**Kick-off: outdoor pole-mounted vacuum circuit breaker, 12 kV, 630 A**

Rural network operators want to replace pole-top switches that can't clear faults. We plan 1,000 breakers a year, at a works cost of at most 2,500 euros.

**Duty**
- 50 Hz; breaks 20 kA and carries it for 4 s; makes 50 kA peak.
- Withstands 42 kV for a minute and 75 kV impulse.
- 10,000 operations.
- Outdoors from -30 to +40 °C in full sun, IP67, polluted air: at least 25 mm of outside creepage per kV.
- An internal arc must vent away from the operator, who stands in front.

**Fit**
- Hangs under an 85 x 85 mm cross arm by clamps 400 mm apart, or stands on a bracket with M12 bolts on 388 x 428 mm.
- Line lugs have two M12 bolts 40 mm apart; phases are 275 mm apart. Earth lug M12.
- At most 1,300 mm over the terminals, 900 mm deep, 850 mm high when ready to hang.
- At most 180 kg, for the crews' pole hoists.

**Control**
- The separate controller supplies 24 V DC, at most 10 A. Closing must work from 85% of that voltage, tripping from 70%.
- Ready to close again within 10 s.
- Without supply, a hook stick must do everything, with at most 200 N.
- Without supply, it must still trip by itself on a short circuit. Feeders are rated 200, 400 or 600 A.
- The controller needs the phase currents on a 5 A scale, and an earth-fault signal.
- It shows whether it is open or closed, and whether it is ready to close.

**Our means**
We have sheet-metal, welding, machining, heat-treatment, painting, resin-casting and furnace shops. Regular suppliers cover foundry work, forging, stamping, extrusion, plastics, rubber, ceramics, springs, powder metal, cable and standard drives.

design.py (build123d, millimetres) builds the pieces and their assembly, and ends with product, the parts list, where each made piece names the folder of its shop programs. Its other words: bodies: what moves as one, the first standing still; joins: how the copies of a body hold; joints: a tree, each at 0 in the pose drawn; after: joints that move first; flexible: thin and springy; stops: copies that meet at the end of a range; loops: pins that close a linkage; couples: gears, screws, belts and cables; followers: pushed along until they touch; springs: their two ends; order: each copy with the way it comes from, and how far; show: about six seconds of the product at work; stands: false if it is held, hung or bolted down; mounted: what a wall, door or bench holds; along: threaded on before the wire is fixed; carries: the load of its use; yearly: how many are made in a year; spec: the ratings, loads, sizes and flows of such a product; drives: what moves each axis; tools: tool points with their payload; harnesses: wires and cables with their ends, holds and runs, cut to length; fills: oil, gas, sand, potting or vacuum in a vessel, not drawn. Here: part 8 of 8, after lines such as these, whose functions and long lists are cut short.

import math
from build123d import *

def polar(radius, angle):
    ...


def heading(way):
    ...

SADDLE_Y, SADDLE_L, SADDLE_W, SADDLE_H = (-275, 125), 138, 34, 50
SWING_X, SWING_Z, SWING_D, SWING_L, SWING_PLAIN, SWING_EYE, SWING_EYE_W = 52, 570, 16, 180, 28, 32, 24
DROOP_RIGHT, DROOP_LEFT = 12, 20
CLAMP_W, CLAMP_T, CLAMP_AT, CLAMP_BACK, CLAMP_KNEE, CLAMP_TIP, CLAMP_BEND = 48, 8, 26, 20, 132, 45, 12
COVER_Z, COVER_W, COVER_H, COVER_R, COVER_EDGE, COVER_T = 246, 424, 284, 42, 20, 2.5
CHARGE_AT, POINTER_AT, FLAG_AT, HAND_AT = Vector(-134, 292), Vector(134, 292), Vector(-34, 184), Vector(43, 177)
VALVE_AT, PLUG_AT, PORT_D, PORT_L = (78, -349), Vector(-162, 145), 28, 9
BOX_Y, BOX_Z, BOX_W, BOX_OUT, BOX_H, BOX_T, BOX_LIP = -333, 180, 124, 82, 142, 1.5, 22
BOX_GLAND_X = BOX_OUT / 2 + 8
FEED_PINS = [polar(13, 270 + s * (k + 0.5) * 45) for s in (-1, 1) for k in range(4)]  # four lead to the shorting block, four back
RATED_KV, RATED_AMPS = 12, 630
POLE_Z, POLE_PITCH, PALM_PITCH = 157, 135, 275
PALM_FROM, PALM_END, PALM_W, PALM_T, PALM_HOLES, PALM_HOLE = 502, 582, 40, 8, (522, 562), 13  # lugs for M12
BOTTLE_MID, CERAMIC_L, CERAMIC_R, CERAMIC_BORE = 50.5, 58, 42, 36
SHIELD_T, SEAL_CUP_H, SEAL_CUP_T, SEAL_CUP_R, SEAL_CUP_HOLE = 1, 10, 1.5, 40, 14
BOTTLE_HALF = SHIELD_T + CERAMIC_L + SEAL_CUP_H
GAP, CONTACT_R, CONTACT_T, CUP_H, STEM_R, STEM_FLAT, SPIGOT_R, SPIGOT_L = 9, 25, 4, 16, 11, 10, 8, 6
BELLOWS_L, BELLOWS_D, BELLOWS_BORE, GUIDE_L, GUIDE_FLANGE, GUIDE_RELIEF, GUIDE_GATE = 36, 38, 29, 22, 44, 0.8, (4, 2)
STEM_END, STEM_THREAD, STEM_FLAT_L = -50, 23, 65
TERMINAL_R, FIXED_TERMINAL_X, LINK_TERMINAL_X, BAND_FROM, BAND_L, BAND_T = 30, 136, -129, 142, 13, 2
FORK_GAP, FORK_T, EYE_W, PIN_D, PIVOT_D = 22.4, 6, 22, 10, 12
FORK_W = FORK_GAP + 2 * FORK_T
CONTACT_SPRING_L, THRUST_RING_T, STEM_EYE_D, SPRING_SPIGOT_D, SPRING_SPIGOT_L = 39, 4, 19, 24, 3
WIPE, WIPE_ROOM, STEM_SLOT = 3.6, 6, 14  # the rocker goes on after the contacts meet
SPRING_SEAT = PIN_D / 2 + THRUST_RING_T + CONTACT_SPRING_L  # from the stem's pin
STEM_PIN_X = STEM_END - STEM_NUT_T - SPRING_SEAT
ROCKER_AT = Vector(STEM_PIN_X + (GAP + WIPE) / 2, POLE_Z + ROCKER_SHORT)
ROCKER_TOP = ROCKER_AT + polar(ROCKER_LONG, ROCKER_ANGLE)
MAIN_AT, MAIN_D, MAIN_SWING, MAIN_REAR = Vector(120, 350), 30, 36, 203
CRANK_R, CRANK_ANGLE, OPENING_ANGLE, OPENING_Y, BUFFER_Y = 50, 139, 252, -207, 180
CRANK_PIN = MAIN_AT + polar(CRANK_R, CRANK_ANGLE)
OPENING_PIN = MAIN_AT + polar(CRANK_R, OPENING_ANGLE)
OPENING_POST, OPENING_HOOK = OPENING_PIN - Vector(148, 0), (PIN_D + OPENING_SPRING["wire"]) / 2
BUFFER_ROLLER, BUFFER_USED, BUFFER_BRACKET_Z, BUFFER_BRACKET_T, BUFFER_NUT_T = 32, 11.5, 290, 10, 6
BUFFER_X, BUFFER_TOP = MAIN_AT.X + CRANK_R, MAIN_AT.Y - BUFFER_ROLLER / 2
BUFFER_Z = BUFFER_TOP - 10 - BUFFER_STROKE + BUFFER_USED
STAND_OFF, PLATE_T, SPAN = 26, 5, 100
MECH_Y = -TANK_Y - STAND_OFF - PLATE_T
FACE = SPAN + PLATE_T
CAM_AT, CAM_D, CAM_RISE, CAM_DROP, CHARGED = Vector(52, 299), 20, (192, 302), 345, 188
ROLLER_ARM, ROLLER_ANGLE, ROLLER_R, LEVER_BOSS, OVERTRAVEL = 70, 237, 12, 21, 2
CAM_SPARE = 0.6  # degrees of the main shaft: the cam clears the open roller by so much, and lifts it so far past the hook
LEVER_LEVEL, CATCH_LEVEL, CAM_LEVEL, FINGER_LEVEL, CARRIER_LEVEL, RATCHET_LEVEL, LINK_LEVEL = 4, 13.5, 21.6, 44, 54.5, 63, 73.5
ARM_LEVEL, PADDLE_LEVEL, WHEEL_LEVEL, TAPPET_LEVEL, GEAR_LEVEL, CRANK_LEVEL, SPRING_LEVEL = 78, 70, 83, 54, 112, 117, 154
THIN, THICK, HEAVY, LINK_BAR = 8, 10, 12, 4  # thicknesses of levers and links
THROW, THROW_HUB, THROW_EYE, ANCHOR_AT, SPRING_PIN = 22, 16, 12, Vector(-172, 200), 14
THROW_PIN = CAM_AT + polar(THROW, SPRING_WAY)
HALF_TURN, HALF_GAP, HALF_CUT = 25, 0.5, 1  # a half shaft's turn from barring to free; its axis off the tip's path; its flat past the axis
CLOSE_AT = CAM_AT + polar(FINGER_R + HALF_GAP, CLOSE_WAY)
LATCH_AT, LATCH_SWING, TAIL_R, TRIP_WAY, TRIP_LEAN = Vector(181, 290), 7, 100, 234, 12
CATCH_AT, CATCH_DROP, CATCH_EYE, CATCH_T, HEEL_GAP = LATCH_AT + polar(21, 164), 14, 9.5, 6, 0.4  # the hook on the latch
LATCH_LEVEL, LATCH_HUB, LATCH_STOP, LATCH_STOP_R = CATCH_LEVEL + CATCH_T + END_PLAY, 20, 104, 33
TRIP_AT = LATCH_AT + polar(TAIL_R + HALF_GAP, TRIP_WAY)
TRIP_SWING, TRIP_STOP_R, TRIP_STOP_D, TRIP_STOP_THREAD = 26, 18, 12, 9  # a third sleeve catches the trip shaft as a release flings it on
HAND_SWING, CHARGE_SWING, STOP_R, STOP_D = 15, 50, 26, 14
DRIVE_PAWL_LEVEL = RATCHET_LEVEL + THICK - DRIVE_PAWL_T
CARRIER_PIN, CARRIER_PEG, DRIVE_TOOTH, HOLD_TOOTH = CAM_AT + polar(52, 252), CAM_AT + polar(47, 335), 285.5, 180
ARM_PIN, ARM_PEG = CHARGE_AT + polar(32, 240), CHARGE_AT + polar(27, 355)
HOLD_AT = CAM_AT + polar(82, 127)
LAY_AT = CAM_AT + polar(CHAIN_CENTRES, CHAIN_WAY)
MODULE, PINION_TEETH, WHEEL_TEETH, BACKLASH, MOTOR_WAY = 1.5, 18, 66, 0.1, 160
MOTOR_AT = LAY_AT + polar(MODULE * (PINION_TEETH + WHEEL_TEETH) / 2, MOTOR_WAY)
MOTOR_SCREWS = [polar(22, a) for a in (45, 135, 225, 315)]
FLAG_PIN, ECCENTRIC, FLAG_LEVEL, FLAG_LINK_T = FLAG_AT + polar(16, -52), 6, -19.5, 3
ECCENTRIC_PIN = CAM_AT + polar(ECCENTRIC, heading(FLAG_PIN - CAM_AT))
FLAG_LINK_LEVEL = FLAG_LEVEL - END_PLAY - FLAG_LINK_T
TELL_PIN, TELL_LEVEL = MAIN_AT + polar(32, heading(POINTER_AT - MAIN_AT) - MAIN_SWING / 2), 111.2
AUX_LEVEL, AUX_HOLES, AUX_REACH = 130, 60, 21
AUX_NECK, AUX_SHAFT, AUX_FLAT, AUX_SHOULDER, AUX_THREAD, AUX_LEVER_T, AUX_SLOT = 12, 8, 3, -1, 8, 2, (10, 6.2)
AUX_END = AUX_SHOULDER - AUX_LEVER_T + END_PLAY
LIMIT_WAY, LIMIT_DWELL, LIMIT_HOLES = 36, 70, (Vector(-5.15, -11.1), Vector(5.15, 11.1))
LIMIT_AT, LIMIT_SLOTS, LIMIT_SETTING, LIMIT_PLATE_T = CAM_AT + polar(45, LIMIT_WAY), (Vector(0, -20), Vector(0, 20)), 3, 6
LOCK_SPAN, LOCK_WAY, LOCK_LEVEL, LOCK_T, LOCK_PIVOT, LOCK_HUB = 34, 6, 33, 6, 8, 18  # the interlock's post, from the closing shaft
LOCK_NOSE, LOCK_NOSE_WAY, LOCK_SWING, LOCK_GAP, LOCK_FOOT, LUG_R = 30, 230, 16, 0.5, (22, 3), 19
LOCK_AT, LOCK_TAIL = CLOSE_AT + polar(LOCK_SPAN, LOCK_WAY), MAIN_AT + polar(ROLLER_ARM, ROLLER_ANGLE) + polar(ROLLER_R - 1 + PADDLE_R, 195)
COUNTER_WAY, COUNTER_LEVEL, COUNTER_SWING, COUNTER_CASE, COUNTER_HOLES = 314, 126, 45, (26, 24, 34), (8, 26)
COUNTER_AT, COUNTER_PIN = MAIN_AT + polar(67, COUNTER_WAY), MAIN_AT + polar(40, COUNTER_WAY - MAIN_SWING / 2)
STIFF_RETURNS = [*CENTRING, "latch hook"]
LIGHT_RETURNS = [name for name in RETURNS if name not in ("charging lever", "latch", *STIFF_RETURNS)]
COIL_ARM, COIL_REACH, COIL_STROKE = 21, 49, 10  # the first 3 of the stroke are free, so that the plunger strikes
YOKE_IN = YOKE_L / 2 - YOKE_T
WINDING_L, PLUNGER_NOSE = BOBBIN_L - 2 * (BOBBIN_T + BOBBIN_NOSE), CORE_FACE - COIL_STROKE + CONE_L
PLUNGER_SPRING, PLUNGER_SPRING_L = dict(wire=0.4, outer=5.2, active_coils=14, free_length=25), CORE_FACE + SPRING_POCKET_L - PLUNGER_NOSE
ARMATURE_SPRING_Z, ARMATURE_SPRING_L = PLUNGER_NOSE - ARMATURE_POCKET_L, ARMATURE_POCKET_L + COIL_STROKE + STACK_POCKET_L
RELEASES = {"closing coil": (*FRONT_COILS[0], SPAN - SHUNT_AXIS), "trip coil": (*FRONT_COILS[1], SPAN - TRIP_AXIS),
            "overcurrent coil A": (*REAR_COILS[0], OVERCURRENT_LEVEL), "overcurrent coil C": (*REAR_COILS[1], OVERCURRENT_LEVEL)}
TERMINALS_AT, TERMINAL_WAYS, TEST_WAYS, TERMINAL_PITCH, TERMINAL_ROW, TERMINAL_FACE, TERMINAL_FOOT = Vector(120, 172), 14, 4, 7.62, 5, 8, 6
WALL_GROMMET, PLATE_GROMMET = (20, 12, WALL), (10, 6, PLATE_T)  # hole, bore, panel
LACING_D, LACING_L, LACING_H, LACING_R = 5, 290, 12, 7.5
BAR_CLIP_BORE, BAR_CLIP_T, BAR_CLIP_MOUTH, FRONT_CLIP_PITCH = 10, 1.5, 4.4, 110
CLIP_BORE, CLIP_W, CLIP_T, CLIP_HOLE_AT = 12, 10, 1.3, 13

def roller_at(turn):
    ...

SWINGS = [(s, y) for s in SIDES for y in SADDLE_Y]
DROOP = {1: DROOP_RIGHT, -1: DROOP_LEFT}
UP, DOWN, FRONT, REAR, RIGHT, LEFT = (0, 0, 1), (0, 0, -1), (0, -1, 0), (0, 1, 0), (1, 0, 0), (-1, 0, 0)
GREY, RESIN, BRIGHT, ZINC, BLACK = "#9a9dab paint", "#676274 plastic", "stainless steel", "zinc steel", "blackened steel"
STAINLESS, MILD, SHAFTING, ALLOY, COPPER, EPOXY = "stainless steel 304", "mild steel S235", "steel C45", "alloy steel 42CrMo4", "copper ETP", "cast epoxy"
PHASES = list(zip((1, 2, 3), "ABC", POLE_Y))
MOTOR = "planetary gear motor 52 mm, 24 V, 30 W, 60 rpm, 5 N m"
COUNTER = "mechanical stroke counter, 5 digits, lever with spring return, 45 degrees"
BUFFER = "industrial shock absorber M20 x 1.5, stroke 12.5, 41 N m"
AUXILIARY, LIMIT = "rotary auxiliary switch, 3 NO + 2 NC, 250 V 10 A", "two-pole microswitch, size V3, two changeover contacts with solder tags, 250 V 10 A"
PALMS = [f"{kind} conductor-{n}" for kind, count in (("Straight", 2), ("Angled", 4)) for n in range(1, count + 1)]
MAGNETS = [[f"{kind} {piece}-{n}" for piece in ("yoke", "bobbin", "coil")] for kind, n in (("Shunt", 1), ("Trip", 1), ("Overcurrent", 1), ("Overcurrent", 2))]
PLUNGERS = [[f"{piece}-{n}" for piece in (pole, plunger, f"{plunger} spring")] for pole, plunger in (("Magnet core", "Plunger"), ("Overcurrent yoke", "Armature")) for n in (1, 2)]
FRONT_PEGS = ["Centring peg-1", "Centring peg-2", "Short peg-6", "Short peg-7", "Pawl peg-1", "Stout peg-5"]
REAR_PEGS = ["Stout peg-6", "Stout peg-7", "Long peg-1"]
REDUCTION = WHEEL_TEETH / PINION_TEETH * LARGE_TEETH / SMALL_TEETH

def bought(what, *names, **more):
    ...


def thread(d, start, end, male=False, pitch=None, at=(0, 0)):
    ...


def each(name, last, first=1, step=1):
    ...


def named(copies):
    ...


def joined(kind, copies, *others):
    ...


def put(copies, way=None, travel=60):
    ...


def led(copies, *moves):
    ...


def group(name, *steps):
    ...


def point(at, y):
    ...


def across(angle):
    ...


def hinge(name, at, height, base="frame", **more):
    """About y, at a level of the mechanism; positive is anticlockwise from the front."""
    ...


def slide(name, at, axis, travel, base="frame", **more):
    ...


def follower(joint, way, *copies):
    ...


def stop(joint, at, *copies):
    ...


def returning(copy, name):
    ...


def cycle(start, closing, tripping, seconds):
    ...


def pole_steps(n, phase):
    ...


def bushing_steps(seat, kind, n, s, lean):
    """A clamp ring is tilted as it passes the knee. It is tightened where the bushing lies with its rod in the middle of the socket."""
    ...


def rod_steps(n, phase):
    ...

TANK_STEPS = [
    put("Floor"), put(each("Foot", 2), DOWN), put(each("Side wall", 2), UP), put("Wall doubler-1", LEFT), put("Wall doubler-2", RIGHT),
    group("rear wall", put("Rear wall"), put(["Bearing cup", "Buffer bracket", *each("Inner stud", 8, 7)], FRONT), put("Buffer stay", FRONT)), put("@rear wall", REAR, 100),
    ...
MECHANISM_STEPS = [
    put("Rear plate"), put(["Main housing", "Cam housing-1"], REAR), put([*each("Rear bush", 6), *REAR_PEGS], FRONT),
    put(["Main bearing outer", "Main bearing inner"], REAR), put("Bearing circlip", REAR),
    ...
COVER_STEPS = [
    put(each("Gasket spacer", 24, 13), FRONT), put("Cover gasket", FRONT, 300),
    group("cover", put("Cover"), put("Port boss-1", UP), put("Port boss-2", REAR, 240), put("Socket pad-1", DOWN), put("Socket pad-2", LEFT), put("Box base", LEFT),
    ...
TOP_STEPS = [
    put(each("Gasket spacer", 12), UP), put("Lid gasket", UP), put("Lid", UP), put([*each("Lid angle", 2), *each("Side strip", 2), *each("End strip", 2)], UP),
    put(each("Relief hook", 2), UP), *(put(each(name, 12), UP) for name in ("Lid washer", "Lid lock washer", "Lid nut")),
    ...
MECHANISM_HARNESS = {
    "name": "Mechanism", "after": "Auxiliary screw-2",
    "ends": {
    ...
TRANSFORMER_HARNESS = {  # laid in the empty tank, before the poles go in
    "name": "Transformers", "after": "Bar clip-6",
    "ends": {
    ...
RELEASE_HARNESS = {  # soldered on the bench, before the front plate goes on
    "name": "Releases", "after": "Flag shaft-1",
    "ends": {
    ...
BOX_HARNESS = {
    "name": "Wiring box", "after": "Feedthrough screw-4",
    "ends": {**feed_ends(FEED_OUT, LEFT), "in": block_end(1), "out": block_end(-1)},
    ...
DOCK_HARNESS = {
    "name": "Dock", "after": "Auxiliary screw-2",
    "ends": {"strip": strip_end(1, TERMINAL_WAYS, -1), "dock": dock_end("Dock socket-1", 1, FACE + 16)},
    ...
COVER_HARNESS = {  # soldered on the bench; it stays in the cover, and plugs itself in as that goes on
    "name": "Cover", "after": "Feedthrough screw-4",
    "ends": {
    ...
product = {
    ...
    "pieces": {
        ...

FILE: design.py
        **bought("gland lock nut M20 x 1.5", "Cable gland nut", material="brass", finish="nickel", threads=[thread(20, 0, 4, pitch=1.5)]),
        **bought(f"barrier terminal strip, {TERMINAL_WAYS} ways, 300 V 15 A", "Terminal strip", material="PA6", finish="black plastic", grams=52),
        **bought("barrier terminal strip with shorting bar, 4 ways, 300 V 15 A", "Shorting block", material="PA6", finish="black plastic", grams=18),
        **bought(f"nylon cable clip for a bundle of {BAR_CLIP_BORE}, to snap on a rod of {LACING_D}", "Bar clip", material="PA6", finish="white plastic", grams=0.8),
        **bought(f"nylon P-clip for a bundle of {CLIP_BORE}, hole for M4", "Cable clip", material="PA6", finish="white plastic", grams=1.1),
        **{name: {"bought": "push-in rubber grommet for a hole of {}, bore {}, panel {}".format(*sizes), "material": "rubber EPDM", "finish": "black rubber", "flexible": True}
           for name, sizes in (("Wall grommet", WALL_GROMMET), ("Plate grommet", PLATE_GROMMET))},
        **bought(BUFFER, "Buffer body", material="steel", finish=BLACK, grams=133, threads=[thread(20, -3, -71, True, 1.5)]),
        **bought(BUFFER, "Buffer rod", material="hardened steel", finish="chrome", grams=16.4),
        **bought("lock nut M20 x 1.5", "Buffer nut", material="steel", finish=BLACK, threads=[thread(20, 0, 6, pitch=1.5)]),
        **bought(MOTOR, "Motor", material="steel", finish="grey zinc steel", grams=1100, threads=[thread(5, 0, -10, at=p) for p in MOTOR_SCREWS]),
        **bought(MOTOR, "Motor shaft", material=SHAFTING, finish="steel", grams=40),
        **bought(COUNTER, "Counter", material="zinc", finish="black paint", grams=50, threads=[
            {**thread(3, 0, 0), "from": [COUNTER_CASE[0] / 2, 0, z], "to": [COUNTER_CASE[0] / 2 - 6, 0, z]} for z in COUNTER_HOLES]),
        **bought(COUNTER, "Counter lever", material="steel", finish="nickel", grams=6),
        **bought("flange relay with solder tags, coil 24 V DC 0.9 W, one changeover contact 15 A", "Relay", material="PC", finish="#c9a45a plastic", grams=40),
        **bought(AUXILIARY, "Auxiliary switch", material="bakelite", finish="black plastic", grams=110),
        **bought(AUXILIARY, "Auxiliary rotor", material="steel shaft with bakelite cams", finish="black plastic", grams=30, threads=[thread(4, AUX_END, AUX_END + AUX_THREAD)]),
        **bought(LIMIT, "Limit switch", material="PBT-GF30", finish="black plastic", grams=6),
        **bought(LIMIT, "Limit button", material="PBT-GF30", finish="red plastic", grams=0.2),
    },
    "bodies": {
        "frame": ["Floor-1"],
        "main shaft": named(["Main shaft", *each("Crank plate", 10), "Main bearing inner", "Rear bearing inner", *each("Fork pin", 8, 4), *each("Fork clip", 9, 4),
                             "Main lever", "Main lever pin", "Roller pin", "Pointer crank", *each("Pointer crank pin", 2), "Pointer pin-3"]),
        "auxiliary switch": named(["Auxiliary rotor", "Auxiliary lever", "Rotor washer", "Rotor screw"]),
        "roller": named(["Roller", *each("Needle bearing cup", 2), *each("Needle bearing needles", 2)]),
        "buffer roller": ["Buffer roller-1"],
        **{f"rod {phase}": [f"Insulating rod-{n}", *(f"Rod {name}-{k}" for name in ("eye", "insert", "nut") for k in (n, n + 3))] for n, phase, _ in PHASES},
        **{f"rocker {phase}": [f"{name}-{n}" for name in ("Rocker", "Fork pin", "Fork clip", "Stem pin", "Stem clip")] + each("Rocker bush", 2 * n, 2 * n - 1)
           for n, phase, _ in PHASES},
        **{f"contact {phase}": [*(f"{name}-{n + 3}" for name in ("Contact", "Contact cup", "Contact support")),
                                *(f"{name}-{n}" for name in ("Moving stem", "Bellows shield", "Stem eye", "Stem nut", "Stem clamp", "Pinch bolt", "Pinch nut")),
                                *each("Pinch washer", n + 3, n, 3), *each("Link screw", 2 * n, 2 * n - 1), *each("Link screw washer", 2 * n, 2 * n - 1)] for n, phase, _ in PHASES},
        **{f"wipe {phase}": [f"Thrust ring-{n}"] for n, phase, _ in PHASES},
        "buffer": ["Buffer rod-1"],
        "cam shaft": named(["Cam shaft", "Cam", "Stop finger", "Ratchet", "Spring crank", *each("Cam shaft pin", 4), *each("Cam bearing inner", 2), "Freewheel key", "Freewheel",
                            "Freewheel spacer", "Chain wheel", "Flag clip-2", "Spool clip"]),
        "spool": named(["Spring spool", "Spool bush"]),
        "lay shaft": named(["Lay shaft", "Sprocket", "Gear wheel", "Drive pin-2", "Drive pin-3"]),
        "motor": named(["Motor shaft", "Pinion", "Pinion screw"]),
        "charging lever": named(["Charging shaft", "Charging lever", "Charging hub", "Charging ring", "Lever washer-1", "Lever lock washer-1", "Lever nut-1",
                                 "Charging arm", "Drive pin-1", "Arm pin", "Link clip-1", "Stout peg-1"]),
        "charging link": ["Charging link-1"],
        "pawl carrier": named(["Pawl carrier", "Pawl pin", "Link clip-2", "Carrier peg", "Pawl spacer"]),
        "drive pawl": ["Drive pawl-1", "Short peg-4"],
        "holding pawl": ["Holding pawl-1", "Short peg-3"],
        "hand lever": named(["Hand shaft", "Hand lever", *each("Hand ring", 2), "Close tag", "Open tag", *each("Tag rivet", 4),
                             "Lever washer-2", "Lever lock washer-2", "Lever nut-2",
                             "Tappet", *each("Tappet peg", 2), "Release pin-1", *each("Stout peg", 3, 2)]),
        "closing shaft": named(["Closing shaft", "Closing paddle", "Interlock lug", *each("Release pin", 3, 2), "Short peg-1"]),
        "trip shaft": ["Trip shaft-1", "Short peg-2"],
        "latch": named(["Trip latch", "Latch pin", "Latch clip", "Latch peg"]),
        "latch hook": ["Latch hook-1", "Stout peg-4"],
        "interlock": ["Interlock lever-1", "Short peg-5"],
        **{name: [PLUNGERS[n - 1][1], f"Push pin-{n}", f"Plunger clip-{n}"] for n, name in enumerate(RELEASES, 1)},
        "counter": ["Counter lever-1"],
        "limit button": ["Limit button-1"],
        "charge pointer": named(["Flag shaft", "Flag arm", "Flag pin", "Flag clip-1", "Pointer pin-1", "Charge pointer", "Pointer washer-2",
                                 "Pointer lock washer-2", "Pointer screw-2"]),
        "flag link": ["Flag link-1"],
        "position pointer": named(["Pointer shaft", "Pointer fork", "Pointer pin-2", "Position pointer", "Pointer washer-1", "Pointer lock washer-1", "Pointer screw-1"]),
        **{f"swing bolt {n}": [f"{name}-{n}" for name in ("Swing bolt", "Swing washer", "Swing nut", "Swing lock nut")] for n in range(1, 5)},
        **{f"hook {n}": [f"Hook pin-{n}", f"Hook washer-{n}", *each("Hook nut", n + 4, n, 4)] for n in range(1, 5)},
        **{f"clamp plate {n}": [f"Clamp plate-{n}"] for n in (1, 2)},
    },
    "joins": [
        # Seam welds of the tank, stud welds and fillet welds of what stands on it
        *joined("weld", [*each("Side wall", 2), "Front wall", "Rear wall"], "Floor", "Rim flange"), *joined("weld", each("Side wall", 2), "Front wall", "Rear wall"),
        *joined("weld", [*each("Foot", 2), *each("Pole stud", 6), "Earth boss"], "Floor"), *joined("weld", [*each("Rim band", 2), *each("Lid stud", 12)], "Rim flange"),
        *joined("weld", "Rim band-1", "Side wall-1", "Front wall", "Rear wall"), *joined("weld", "Rim band-2", "Side wall-2", "Front wall", "Rear wall", "Rim band-1"),
        *joined("weld", each("Hanger boss", 4, 1, 2), "Rim band-1"), *joined("weld", each("Hanger boss", 4, 2, 2), "Rim band-2"),
        *joined("weld", [*each("Ring boss", 9), *each("Rail boss", 2), *each("Rail boss", 6, 5), *each("Cover stud", 9, 7)], "Side wall-1"),
        *joined("weld", [*each("Ring boss", 18, 10), *each("Rail boss", 4, 3), *each("Rail boss", 8, 7), "Earth boss", *each("Cover stud", 12, 10)], "Side wall-2"),
        *joined("weld", [*each("Wall boss", 4), *each("Cover stud", 6), "Spring post", "Lacing bar-2"], "Front wall"),
        *joined("weld", ["Lacing bar-1", "Inner stud-9", "Wall doubler-1", "Wall rib-1"], "Side wall-1"), *joined("weld", ["Wall doubler-2", "Wall rib-2"], "Side wall-2"),
        *joined("weld", each("Inner stud", 6), "Wall doubler-1"), *joined("weld", each("Inner stud", 13, 10), "Wall doubler-2"),
        *joined("weld", ["Bearing cup", "Buffer bracket", *each("Inner stud", 8, 7), *each("Disc stud", 6)], "Rear wall"),
        *joined("weld", "Buffer stay", "Rear wall", "Buffer bracket", "Floor"),
        *joined("snap", each("Bar clip", 3), "Lacing bar-1"), *joined("snap", each("Bar clip", 6, 4), "Lacing bar-2"),
        *joined("weld", each("Stay", 2), "Carrying rail-1"), *joined("weld", each("Stay", 4, 3), "Carrying rail-2"),
        *joined("weld", [*each("End plate", 2), *each("Saddle", 2)], "Bridge"),
        *joined("weld", [*each("Port boss", 2), *each("Socket pad", 2), "Box base", *each("Gland stud", 12), *each("Wiring stud", 3)], "Cover"),
        *joined("weld", ["Box roof", "Box floor"], "Box hood"), *joined("glue", "Box gasket", "Cover"),
        *joined("press", each("Hood nut", 4), "Box base"), *joined("weld", each("Block stud", 2), "Box base"), *joined("clamp", "Cable gland seal", "Cable gland plug"),
        *joined("weld", ["Charging hub", "Charging ring"], "Charging lever"),
        *joined("weld", each("Hand ring", 2), "Hand lever"), *joined("glue", ["Position dial", "Charge dial"], "Cover"),
        *joined("weld", each("Crank plate", 10), "Main shaft"), *joined("weld", ["Main housing", "Cam housing-1"], "Rear plate"), *joined("weld", "Cam housing-2", "Front plate"),

        *([f"{kind} {outer}-{n}", f"{kind} {inner}-{n}", "overmould"] for kind, count in (("Straight", 2), ("Angled", 4)) for n in range(1, count + 1)
          for outer, inner in (("bushing", "conductor"), ("sheds", "bushing"))),
        *([f"{a}-{n}", f"{b}-{n}", "braze"] for n in range(1, 7) for a, b in (
            ("Contact", "Contact cup"), ("Contact support", "Contact cup"), ("End cap", "Ceramic"), ("End shield", "End cap"), ("Arc shield", "Ceramic"))),
        *(join for n, _, _ in PHASES for join in (
            *joined("braze", [f"Contact cup-{n}", f"End cap-{n}"], f"Fixed stem-{n}"), *joined("braze", [f"Contact cup-{n + 3}", f"Bellows shield-{n}"], f"Moving stem-{n}"),
            *joined("braze", f"Arc shield-{n}", f"Arc shield-{n + 3}"),
            *joined("braze", f"Bellows-{n}", f"End cap-{n + 3}"),
            *joined("glue", f"Guide bush-{n}", f"End cap-{n + 3}"), *joined("clamp", f"Stem clamp-{n}", f"Moving stem-{n}"),
            *joined("weld", f"Getter-{n}", f"End shield-{n}"), *joined("press", each("Rocker bush", 2 * n, 2 * n - 1), f"Rocker-{n}"),
            *joined("overmould", f"Insulating box-{n}", *each("Box insert", 2 * n, 2 * n - 1), *each("Box sleeve", 6 * n, 6 * n - 5)),
            *joined("overmould", f"Insulating rod-{n}", *each("Rod insert", n + 3, n, 3)),
            *joined("glue", f"Transformer winding-{n}", f"Transformer core-{n}"),  # every winding is wound on and varnished
            *joined("glue", each("Terminal cap", n + 3, n, 3), f"Insulating box-{n}"), *joined("overmould", f"Transformer case-{n}", f"Transformer core-{n}", f"Transformer winding-{n}"),
            *joined("glue", f"Zero sequence winding-{n}", f"Zero sequence core-{n}"))),
        *joined("overmould", "Feedthrough", *each("Feedthrough pin", len(FEED_PINS))),
        *joined("solder", each("Zero sequence link", 2), *each("Zero sequence winding", 3)),
        *joined("overmould", "Zero sequence case", *each("Zero sequence core", 3), *each("Zero sequence winding", 3), *each("Zero sequence link", 2)),
        *([winding, bobbin, "glue"] for _, bobbin, winding in MAGNETS),
        *(join for n, yoke in enumerate(("Shunt yoke", "Trip yoke"), 1) for join in (
            *joined("press", f"Magnet core-{n}", yoke, f"Guide tube-{n}"), *joined("press", f"Push pin-{n}", f"Plunger-{n}"),
            *joined("glue", f"Overcurrent bobbin-{n}", f"Overcurrent yoke-{n}"), *joined("glue", f"Push pin-{n + 2}", f"Armature-{n}"))),
        *joined("press", "Rear bearing outer", "Bearing cup"), *joined("press", "Main bearing outer", "Main housing"),
        *joined("press", "Spool bush", "Spring spool"), *joined("press", "Main bearing inner", "Main shaft"),  # the rear one slides on
        *([f"Cam bearing outer-{n}", f"Cam housing-{n}", "press"] for n in (1, 2)), *joined("press", "Cam bearing inner-1", "Cam shaft"),  # the front one slides on
        *joined("press", "Freewheel", "Chain wheel"), *joined("press", each("Needle bearing cup", 2), "Roller"),
        *([f"Rest sleeve-{n}", f"Rest pin-{n}", "clamp"] for n in (1, 2)), *joined("clamp", "Rest sleeve-3", "Trip stop"),
        *joined("press", [*each("Rear bush", 6), *REAR_PEGS], "Rear plate"),
        *joined("press", [*each("Front bush", 7), *each("Rest pin", 2), *FRONT_PEGS], "Front plate"),
        *joined("press", [*each("Tappet peg", 2), *each("Stout peg", 3, 2)], "Tappet"), *joined("press", ["Pawl pin", "Carrier peg"], "Pawl carrier"),
        *joined("press", "Flag pin", "Flag arm"), *joined("press", each("Pointer crank pin", 2), "Pointer crank"),
        *joined("press", "Stout peg-1", "Charging arm"), *joined("press", ["Latch pin", "Latch peg"], "Trip latch"), *joined("press", "Stout peg-4", "Latch hook"),
        *([f"Short peg-{n}", f"{lever}-1", "press"] for n, lever in enumerate(("Closing paddle", "Trip shaft", "Holding pawl", "Drive pawl", "Interlock lever"), 1)),
        *(join for pin, *pinned in (
            ("Main lever pin", "Main lever", "Main shaft"), ("Cam shaft pin-1", "Cam", "Cam shaft"), ("Cam shaft pin-2", "Stop finger", "Cam shaft"),
            ("Cam shaft pin-3", "Ratchet", "Cam shaft"), ("Cam shaft pin-4", "Spring crank", "Cam shaft"), ("Drive pin-1", "Charging arm", "Charging shaft"),
            ("Drive pin-2", "Sprocket", "Lay shaft"), ("Drive pin-3", "Gear wheel", "Lay shaft"), ("Release pin-1", "Tappet", "Hand shaft"),
            ("Release pin-2", "Closing paddle", "Closing shaft"), ("Release pin-3", "Interlock lug", "Closing shaft"), ("Pointer pin-1", "Flag arm", "Flag shaft"),
            ("Pointer pin-2", "Pointer fork", "Pointer shaft"), ("Pointer pin-3", "Pointer crank", "Main shaft")) for join in joined("press", pin, *pinned)),
    ],
    "joints": [
        hinge("charging lever", CHARGE_AT, SPAN, range=[0, CHARGE_SWING]),
        hinge("hand lever", HAND_AT, SPAN, range=[-HAND_SWING, HAND_SWING]),
        hinge("cam shaft", CAM_AT, FACE, after={"hand lever": -HAND_SWING, "main shaft": MAIN_SWING + CAM_SPARE}),
        hinge("lay shaft", LAY_AT, SPAN), hinge("motor", MOTOR_AT, SPAN), hinge("spool", THROW_PIN, SPRING_LEVEL, "cam shaft"),
        hinge("main shaft", MAIN_AT, -PLATE_T, range=[0, MAIN_SWING + OVERTRAVEL]),
        hinge("roller", roller_at(0), LEVER_LEVEL + FORK_W / 2, "main shaft"), hinge("buffer roller", Vector(BUFFER_X, MAIN_AT.Y), MECH_Y - BUFFER_Y, "main shaft"),
        hinge("charging link", ARM_PIN, LINK_LEVEL, "charging lever"), hinge("pawl carrier", CAM_AT, CARRIER_LEVEL),
        hinge("drive pawl", CARRIER_PIN, DRIVE_PAWL_LEVEL, "pawl carrier", range=[-14, 5]), hinge("holding pawl", HOLD_AT, RATCHET_LEVEL, range=[-7, 1]),
        hinge("latch", LATCH_AT, LATCH_LEVEL, range=[0, LATCH_SWING], after={"hand lever": HAND_SWING}),  # a coil frees it too, and the roller's push turns it
        hinge("latch hook", CATCH_AT, CATCH_LEVEL, "latch", range=[-CATCH_DROP - 2, 1]),
        hinge("closing shaft", CLOSE_AT, SPAN, range=[0, HALF_TURN]), hinge("trip shaft", TRIP_AT, SPAN, range=[0, TRIP_SWING]),
        hinge("interlock", LOCK_AT, LOCK_LEVEL, range=[-LOCK_SWING, 0.5]), hinge("counter", COUNTER_AT, COUNTER_LEVEL, range=[-COUNTER_SWING, 0]),
        *(slide(name, point(at - polar(YOKE_IN, way), MECH_Y - height), across(way), COIL_STROKE) for name, (at, way, height) in RELEASES.items()),
        slide("limit button", point(LIMIT_AT, MECH_Y - CRANK_LEVEL - 5.15), across(LIMIT_WAY), 2),
        slide("buffer", [BUFFER_X, BUFFER_Y, BUFFER_Z], UP, BUFFER_USED),
        hinge("auxiliary switch", MAIN_AT, AUX_LEVEL + 20),
        hinge("position pointer", POINTER_AT, SPAN), hinge("charge pointer", FLAG_AT, SPAN), hinge("flag link", ECCENTRIC_PIN, FLAG_LINK_LEVEL, "cam shaft"),
        *(joint for _, phase, y in PHASES for joint in (
            hinge(f"rod {phase}", CRANK_PIN, MECH_Y - y, "main shaft"), hinge(f"rocker {phase}", ROCKER_AT, MECH_Y - y),
            slide(f"contact {phase}", [BOTTLE_MID - BOTTLE_HALF, y, POLE_Z], RIGHT, GAP),
            slide(f"wipe {phase}", [STEM_PIN_X + (PIN_D + THRUST_RING_T) / 2, y, POLE_Z], RIGHT, WIPE_ROOM, f"contact {phase}"))),
        *(hinge(f"hook {n}", Vector(s * SWING_X, SWING_Z), MECH_Y - y, slack=True) for n, (s, y) in enumerate(SWINGS, 1)),
        *({**hinge(f"swing bolt {n}", Vector(s * SWING_X, SWING_Z), MECH_Y - y, f"hook {n}", slack=True), "axis": [0, -s, 0]} for n, (s, y) in enumerate(SWINGS, 1)),
        *({**hinge(f"clamp plate {n}", Vector(SWING_X, SWING_Z) + polar(CLAMP_AT, -DROOP_RIGHT), MECH_Y - y, f"swing bolt {n}", slack=True),
           "axis": across(-DROOP_RIGHT), "after": {f"swing bolt {n}": 90 + DROOP_RIGHT}} for n, y in enumerate(SADDLE_Y, 1)),
    ],
    "stops": [
        stop("charging lever", 0, "Charging arm", "Stop pin-1"), stop("charging lever", CHARGE_SWING, "Charging arm", "Stop pin-1"),
        stop("hand lever", -HAND_SWING, "Tappet", "Stop pin-2"), stop("hand lever", HAND_SWING, "Tappet", "Stop pin-2"),
        stop("main shaft", 0, "Buffer roller", "Stop collar"), stop("main shaft", MAIN_SWING + OVERTRAVEL, "Main lever", "Stop pin-3"),
        stop("latch", 0, "Trip latch", "Stop pin-4"), stop("latch", LATCH_SWING, "Trip latch", "Stop pin-4"),
        stop("trip shaft", TRIP_SWING, "Trip shaft", "Rest sleeve-3"),
        *(stop(f"contact {phase}", GAP, f"Contact-{n + 3}", f"Contact-{n}") for n, phase, _ in PHASES),
        *(end for n, (name, (pole, plunger, _)) in enumerate(zip(RELEASES, PLUNGERS), 1) for end in (
            stop(name, 0, f"Plunger clip-{n}", pole), stop(name, COIL_STROKE, plunger, pole))),
    ],
    "loops": [
        {"between": ["charging link", "pawl carrier"], "at": point(CARRIER_PIN, MECH_Y - LINK_LEVEL), "axis": FRONT},
        {"between": ["flag link", "charge pointer"], "at": point(FLAG_PIN, MECH_Y - FLAG_LINK_LEVEL), "axis": FRONT},
        {"between": ["position pointer", "main shaft"], "type": "slot", "at": point(TELL_PIN, MECH_Y - TELL_LEVEL - HEAVY), "axis": FRONT,
         "along": across(heading(TELL_PIN - POINTER_AT))},
        {"between": ["auxiliary switch", "main shaft"], "type": "slot", "at": point(TELL_PIN, MECH_Y - AUX_LEVEL - AUX_SHOULDER + AUX_LEVER_T / 2), "axis": FRONT,
         "along": across(heading(TELL_PIN - MAIN_AT))},
        *({"between": [f"rod {phase}", f"rocker {phase}"], "at": point(ROCKER_TOP, y), "axis": FRONT} for _, phase, y in PHASES),
    ],
    "couples": [
        {"follows": "lay shaft", "drive": "cam shaft", "between": ["Sprocket-1", "Chain wheel-1"], "belt": "Chain-1"},
        {"follows": "motor", "drive": "lay shaft", "ratio": -WHEEL_TEETH / PINION_TEETH, "between": ["Pinion-1", "Gear wheel-1"]},
    ],
    "followers": [
        follower("latch hook", -1, "Latch hook", "Roller", "Trip latch"), follower("buffer", 1, "Buffer rod", "Buffer roller"),
        *(follower(f"contact {phase}", 1, f"Stem eye-{n}", f"Stem pin-{n}") for n, phase, _ in PHASES),
        *(follower(f"wipe {phase}", -1, f"Thrust ring-{n}", f"Stem pin-{n}") for n, phase, _ in PHASES),
        follower("drive pawl", 1, "Drive pawl", "Ratchet"), follower("holding pawl", 1, "Holding pawl", "Ratchet"),
        follower("closing shaft", -1, "Closing paddle", "Rest sleeve-1", "Tappet peg-1", "Push pin-1"),
        follower("trip shaft", -1, "Trip shaft", "Trip latch", "Rest sleeve-2", "Tappet peg-2", *each("Push pin", 4, 2)),
        follower("interlock", -1, "Interlock lever", "Main lever", "Interlock lug"), follower("counter", 1, "Counter lever", "Pointer crank pin-2"),
        follower("limit button", -1, "Limit button", "Spring crank"),
    ],
    "springs": [
        {"copy": "Closing spring-1", "from": ["spool", point(THROW_PIN, MECH_Y - SPRING_LEVEL)], "to": ["frame", point(ANCHOR_AT, MECH_Y - SPRING_LEVEL)]},
        {"copy": "Opening spring-1", "from": ["main shaft", point(OPENING_PIN, OPENING_Y)], "to": ["frame", point(OPENING_POST, OPENING_Y)]},
        *(returning(f"Return spring-{n}", name) for n, name in enumerate(LIGHT_RETURNS, 1)),
        returning("Lifting spring-1", "charging lever"), returning("Lever spring-1", "latch"),
        *(returning(f"Stiff spring-{n}", name) for n, name in enumerate(STIFF_RETURNS, 1)),
        *({"copy": spring, "from": [name, point(at + polar(seat, way), MECH_Y - height)], "to": ["frame", point(at + polar(seat + length, way), MECH_Y - height)]}
          for (name, (at, way, height)), (_, _, spring), (seat, length) in zip(
              RELEASES.items(), PLUNGERS, 2 * [(PLUNGER_NOSE, PLUNGER_SPRING_L)] + 2 * [(ARMATURE_SPRING_Z, ARMATURE_SPRING_L)])),
        *(spring for n, phase, y in PHASES for spring in (
            {"copy": f"Contact spring-{n}", "from": [f"wipe {phase}", [STEM_PIN_X + SPRING_SEAT - CONTACT_SPRING_L, y, POLE_Z]],
             "to": [f"contact {phase}", [STEM_PIN_X + SPRING_SEAT, y, POLE_Z]]},
            {"copy": f"Flexible link-{n}", "from": ["frame", [LINK_TERMINAL_X, y, POLE_Z]], "to": [f"contact {phase}", [STEM_END, y, POLE_Z]]},
            {"copy": f"Bellows-{n}", "from": [f"contact {phase}", [BOTTLE_MID - BOTTLE_HALF + SEAL_CUP_T + BELLOWS_L, y, POLE_Z]],
             "to": ["frame", [BOTTLE_MID - BOTTLE_HALF + SEAL_CUP_T, y, POLE_Z]]})),
    ],
    "drives": [
        {"joint": "cam shaft", "by": ["Motor-1", "Motor shaft-1"], "rated": round(5 * REDUCTION * 0.92), "peak": round(10 * REDUCTION * 0.92),
         "speed": round(360 / REDUCTION), "brake": False},
        *({"joint": name, "by": [pole, plunger], "rated": rated, "peak": peak, "speed": 800, "brake": False}  # for a pulse only; the overcurrent coils at a fault's 12.5 and 16 A
          for name, (pole, plunger, _), (rated, peak) in zip(RELEASES, PLUNGERS, 2 * [(28, 45)] + 2 * [(25, 40)])),
    ],
    # Supplies: 12 kV, 630 A at the palms; 24 V DC at the control socket, from the controller, which stands apart and holds the fuses: 4 A for the motor, 6 A for the coils.
    # Through the cover's, the dock's and the mechanism's harness it feeds the motor (2.2 A, behind the limit switch), the closing and the trip coil (3.7 and 5.4 A, behind the auxiliary
    # switch) and the relay; the transformers feed the overcurrent coils (5 A). The tank is earthed at its bolt, lid and cover through their studs and spacers.
    "harnesses": [MECHANISM_HARNESS, TRANSFORMER_HARNESS, RELEASE_HARNESS, DOCK_HARNESS, COVER_HARNESS, BOX_HARNESS],
    "tools": [{"on": f"Contact-{n + 3}", "at": [BOTTLE_MID - GAP / 2, y, POLE_Z], "payload_kg": 0} for n, _, y in PHASES],
    "fills": [{"in": "Floor-1", "of": "SF6 gas", "litres": 85}, *({"in": f"Ceramic-{n}", "of": "vacuum", "litres": 0.4} for n, _, _ in PHASES)],
    "carries": [{"on": each("Carrying rail", 2), "newtons": 1800, "way": UP}, *({"on": on_hanger, "newtons": 3000, "way": UP} for on_hanger in (each("Saddle", 2), each("Hook pin", 4)))],
    "order": [
        *TANK_STEPS,
        *(step for n, phase, y in PHASES[::-1] for step in (pole_steps(n, phase), led(f"@pole {phase}", (0, 0, 22), (-5, 0, 0), (0, {"A": 20, "B": 0, "C": -50}[phase], 5), (0, 0, 420)))),
        *(led(each(name, 6), (0, 0, 200), (0, -10, 10), (0, 0, 220)) for name in ("Pole washer", "Pole lock washer", "Pole nut")),
        *(step for seat, bushing in enumerate((("Angled", 1, 1, -1), ("Straight", 1, 1, 0), ("Angled", 2, 1, 1),
                                               ("Angled", 3, -1, -1), ("Straight", 2, -1, 0), ("Angled", 4, -1, 1)), 1)
          for step in bushing_steps(seat, *bushing)),
        put(["Buffer body", "Buffer rod"], UP, 240), put("Buffer nut-1", UP, 180), put("Buffer nut-2", UP, 180), put("Stop collar", UP, 180),
        group("mechanism", *MECHANISM_STEPS), led("@mechanism", (0, -60, 0), (0, 0, -12), (0, -420, 0)),
        *(put(each(name, 4), FRONT, 240) for name in ("Mount washer", "Mount lock washer", "Mount bolt")),
        *(step for n, phase, _ in PHASES for step in rod_steps(n, phase)), led("Opening spring", (0, 0, -30)),
        *COVER_STEPS, *TOP_STEPS,
    ],
    "show": [
        {"move": {"charging lever": CHARGE_SWING, "cam shaft": 27.5}, "seconds": 0.6}, {"move": {"charging lever": 0}, "seconds": 0.4},
        *cycle(0, {"hand lever": -HAND_SWING}, {"hand lever": HAND_SWING}, 0.3),
        *cycle(360, {"closing coil": COIL_STROKE}, dict.fromkeys(list(RELEASES)[1:], COIL_STROKE), 0.15),
        {"move": {f"swing bolt {n}": 90 + DROOP[s] for n, (s, _) in enumerate(SWINGS, 1)}, "seconds": 0.7},
    ],
    "stands": False,
    "mounted": ["Foot-1", "Foot-2"],
    "spec": {
        "size": [2 * PALM_END, None, None],
        "grams": 165000,
        "volts": 1000 * RATED_KV, "amps": RATED_AMPS, "hz": 50, "ka": 20, "bil_kv": 75, "watts_lost": 140, "cooling": "natural, SF6 to air", "ip": "IP67",
        "mates": [*([palm, "lug M12"] for palm in PALMS), ["Box floor-1", "gland hole M20", [-COVER_W / 2 - BOX_GLAND_X, BOX_Y, BOX_Z], DOWN], ["Earth boss-1", "M12"]],
        "swap": {"pull": UP, "grip": "Carrying rail-1", "release": "bolts", "live": False, "tools": True},
        "loads": [*({"on": palm, "newtons": 250, "way": DOWN} for palm in PALMS), {"joint": "charging lever", "newtons": 200}, {"joint": "hand lever", "newtons": 200}],
        # The breaker is evacuated and filled inside a chamber, so that its walls bear no vacuum. The gas goes in under the cover and through the front wall's
        # window; it is sealed at 0 bar, and reaches 0.2 in the sun at full load.
        "flows": [{"of": "SF6 gas", "bar": 0.2, "in": [*VALVE_AT, COVER_Z + COVER_H / 2 - COVER_T], "out": [0, 0, MAIN_AT.Y], "bore": 3}],
        "work": [{"drive": "main shaft", "by": "spring", "out": f"contact {phase}", "travel": GAP} for _, phase, _ in PHASES],
    },
}
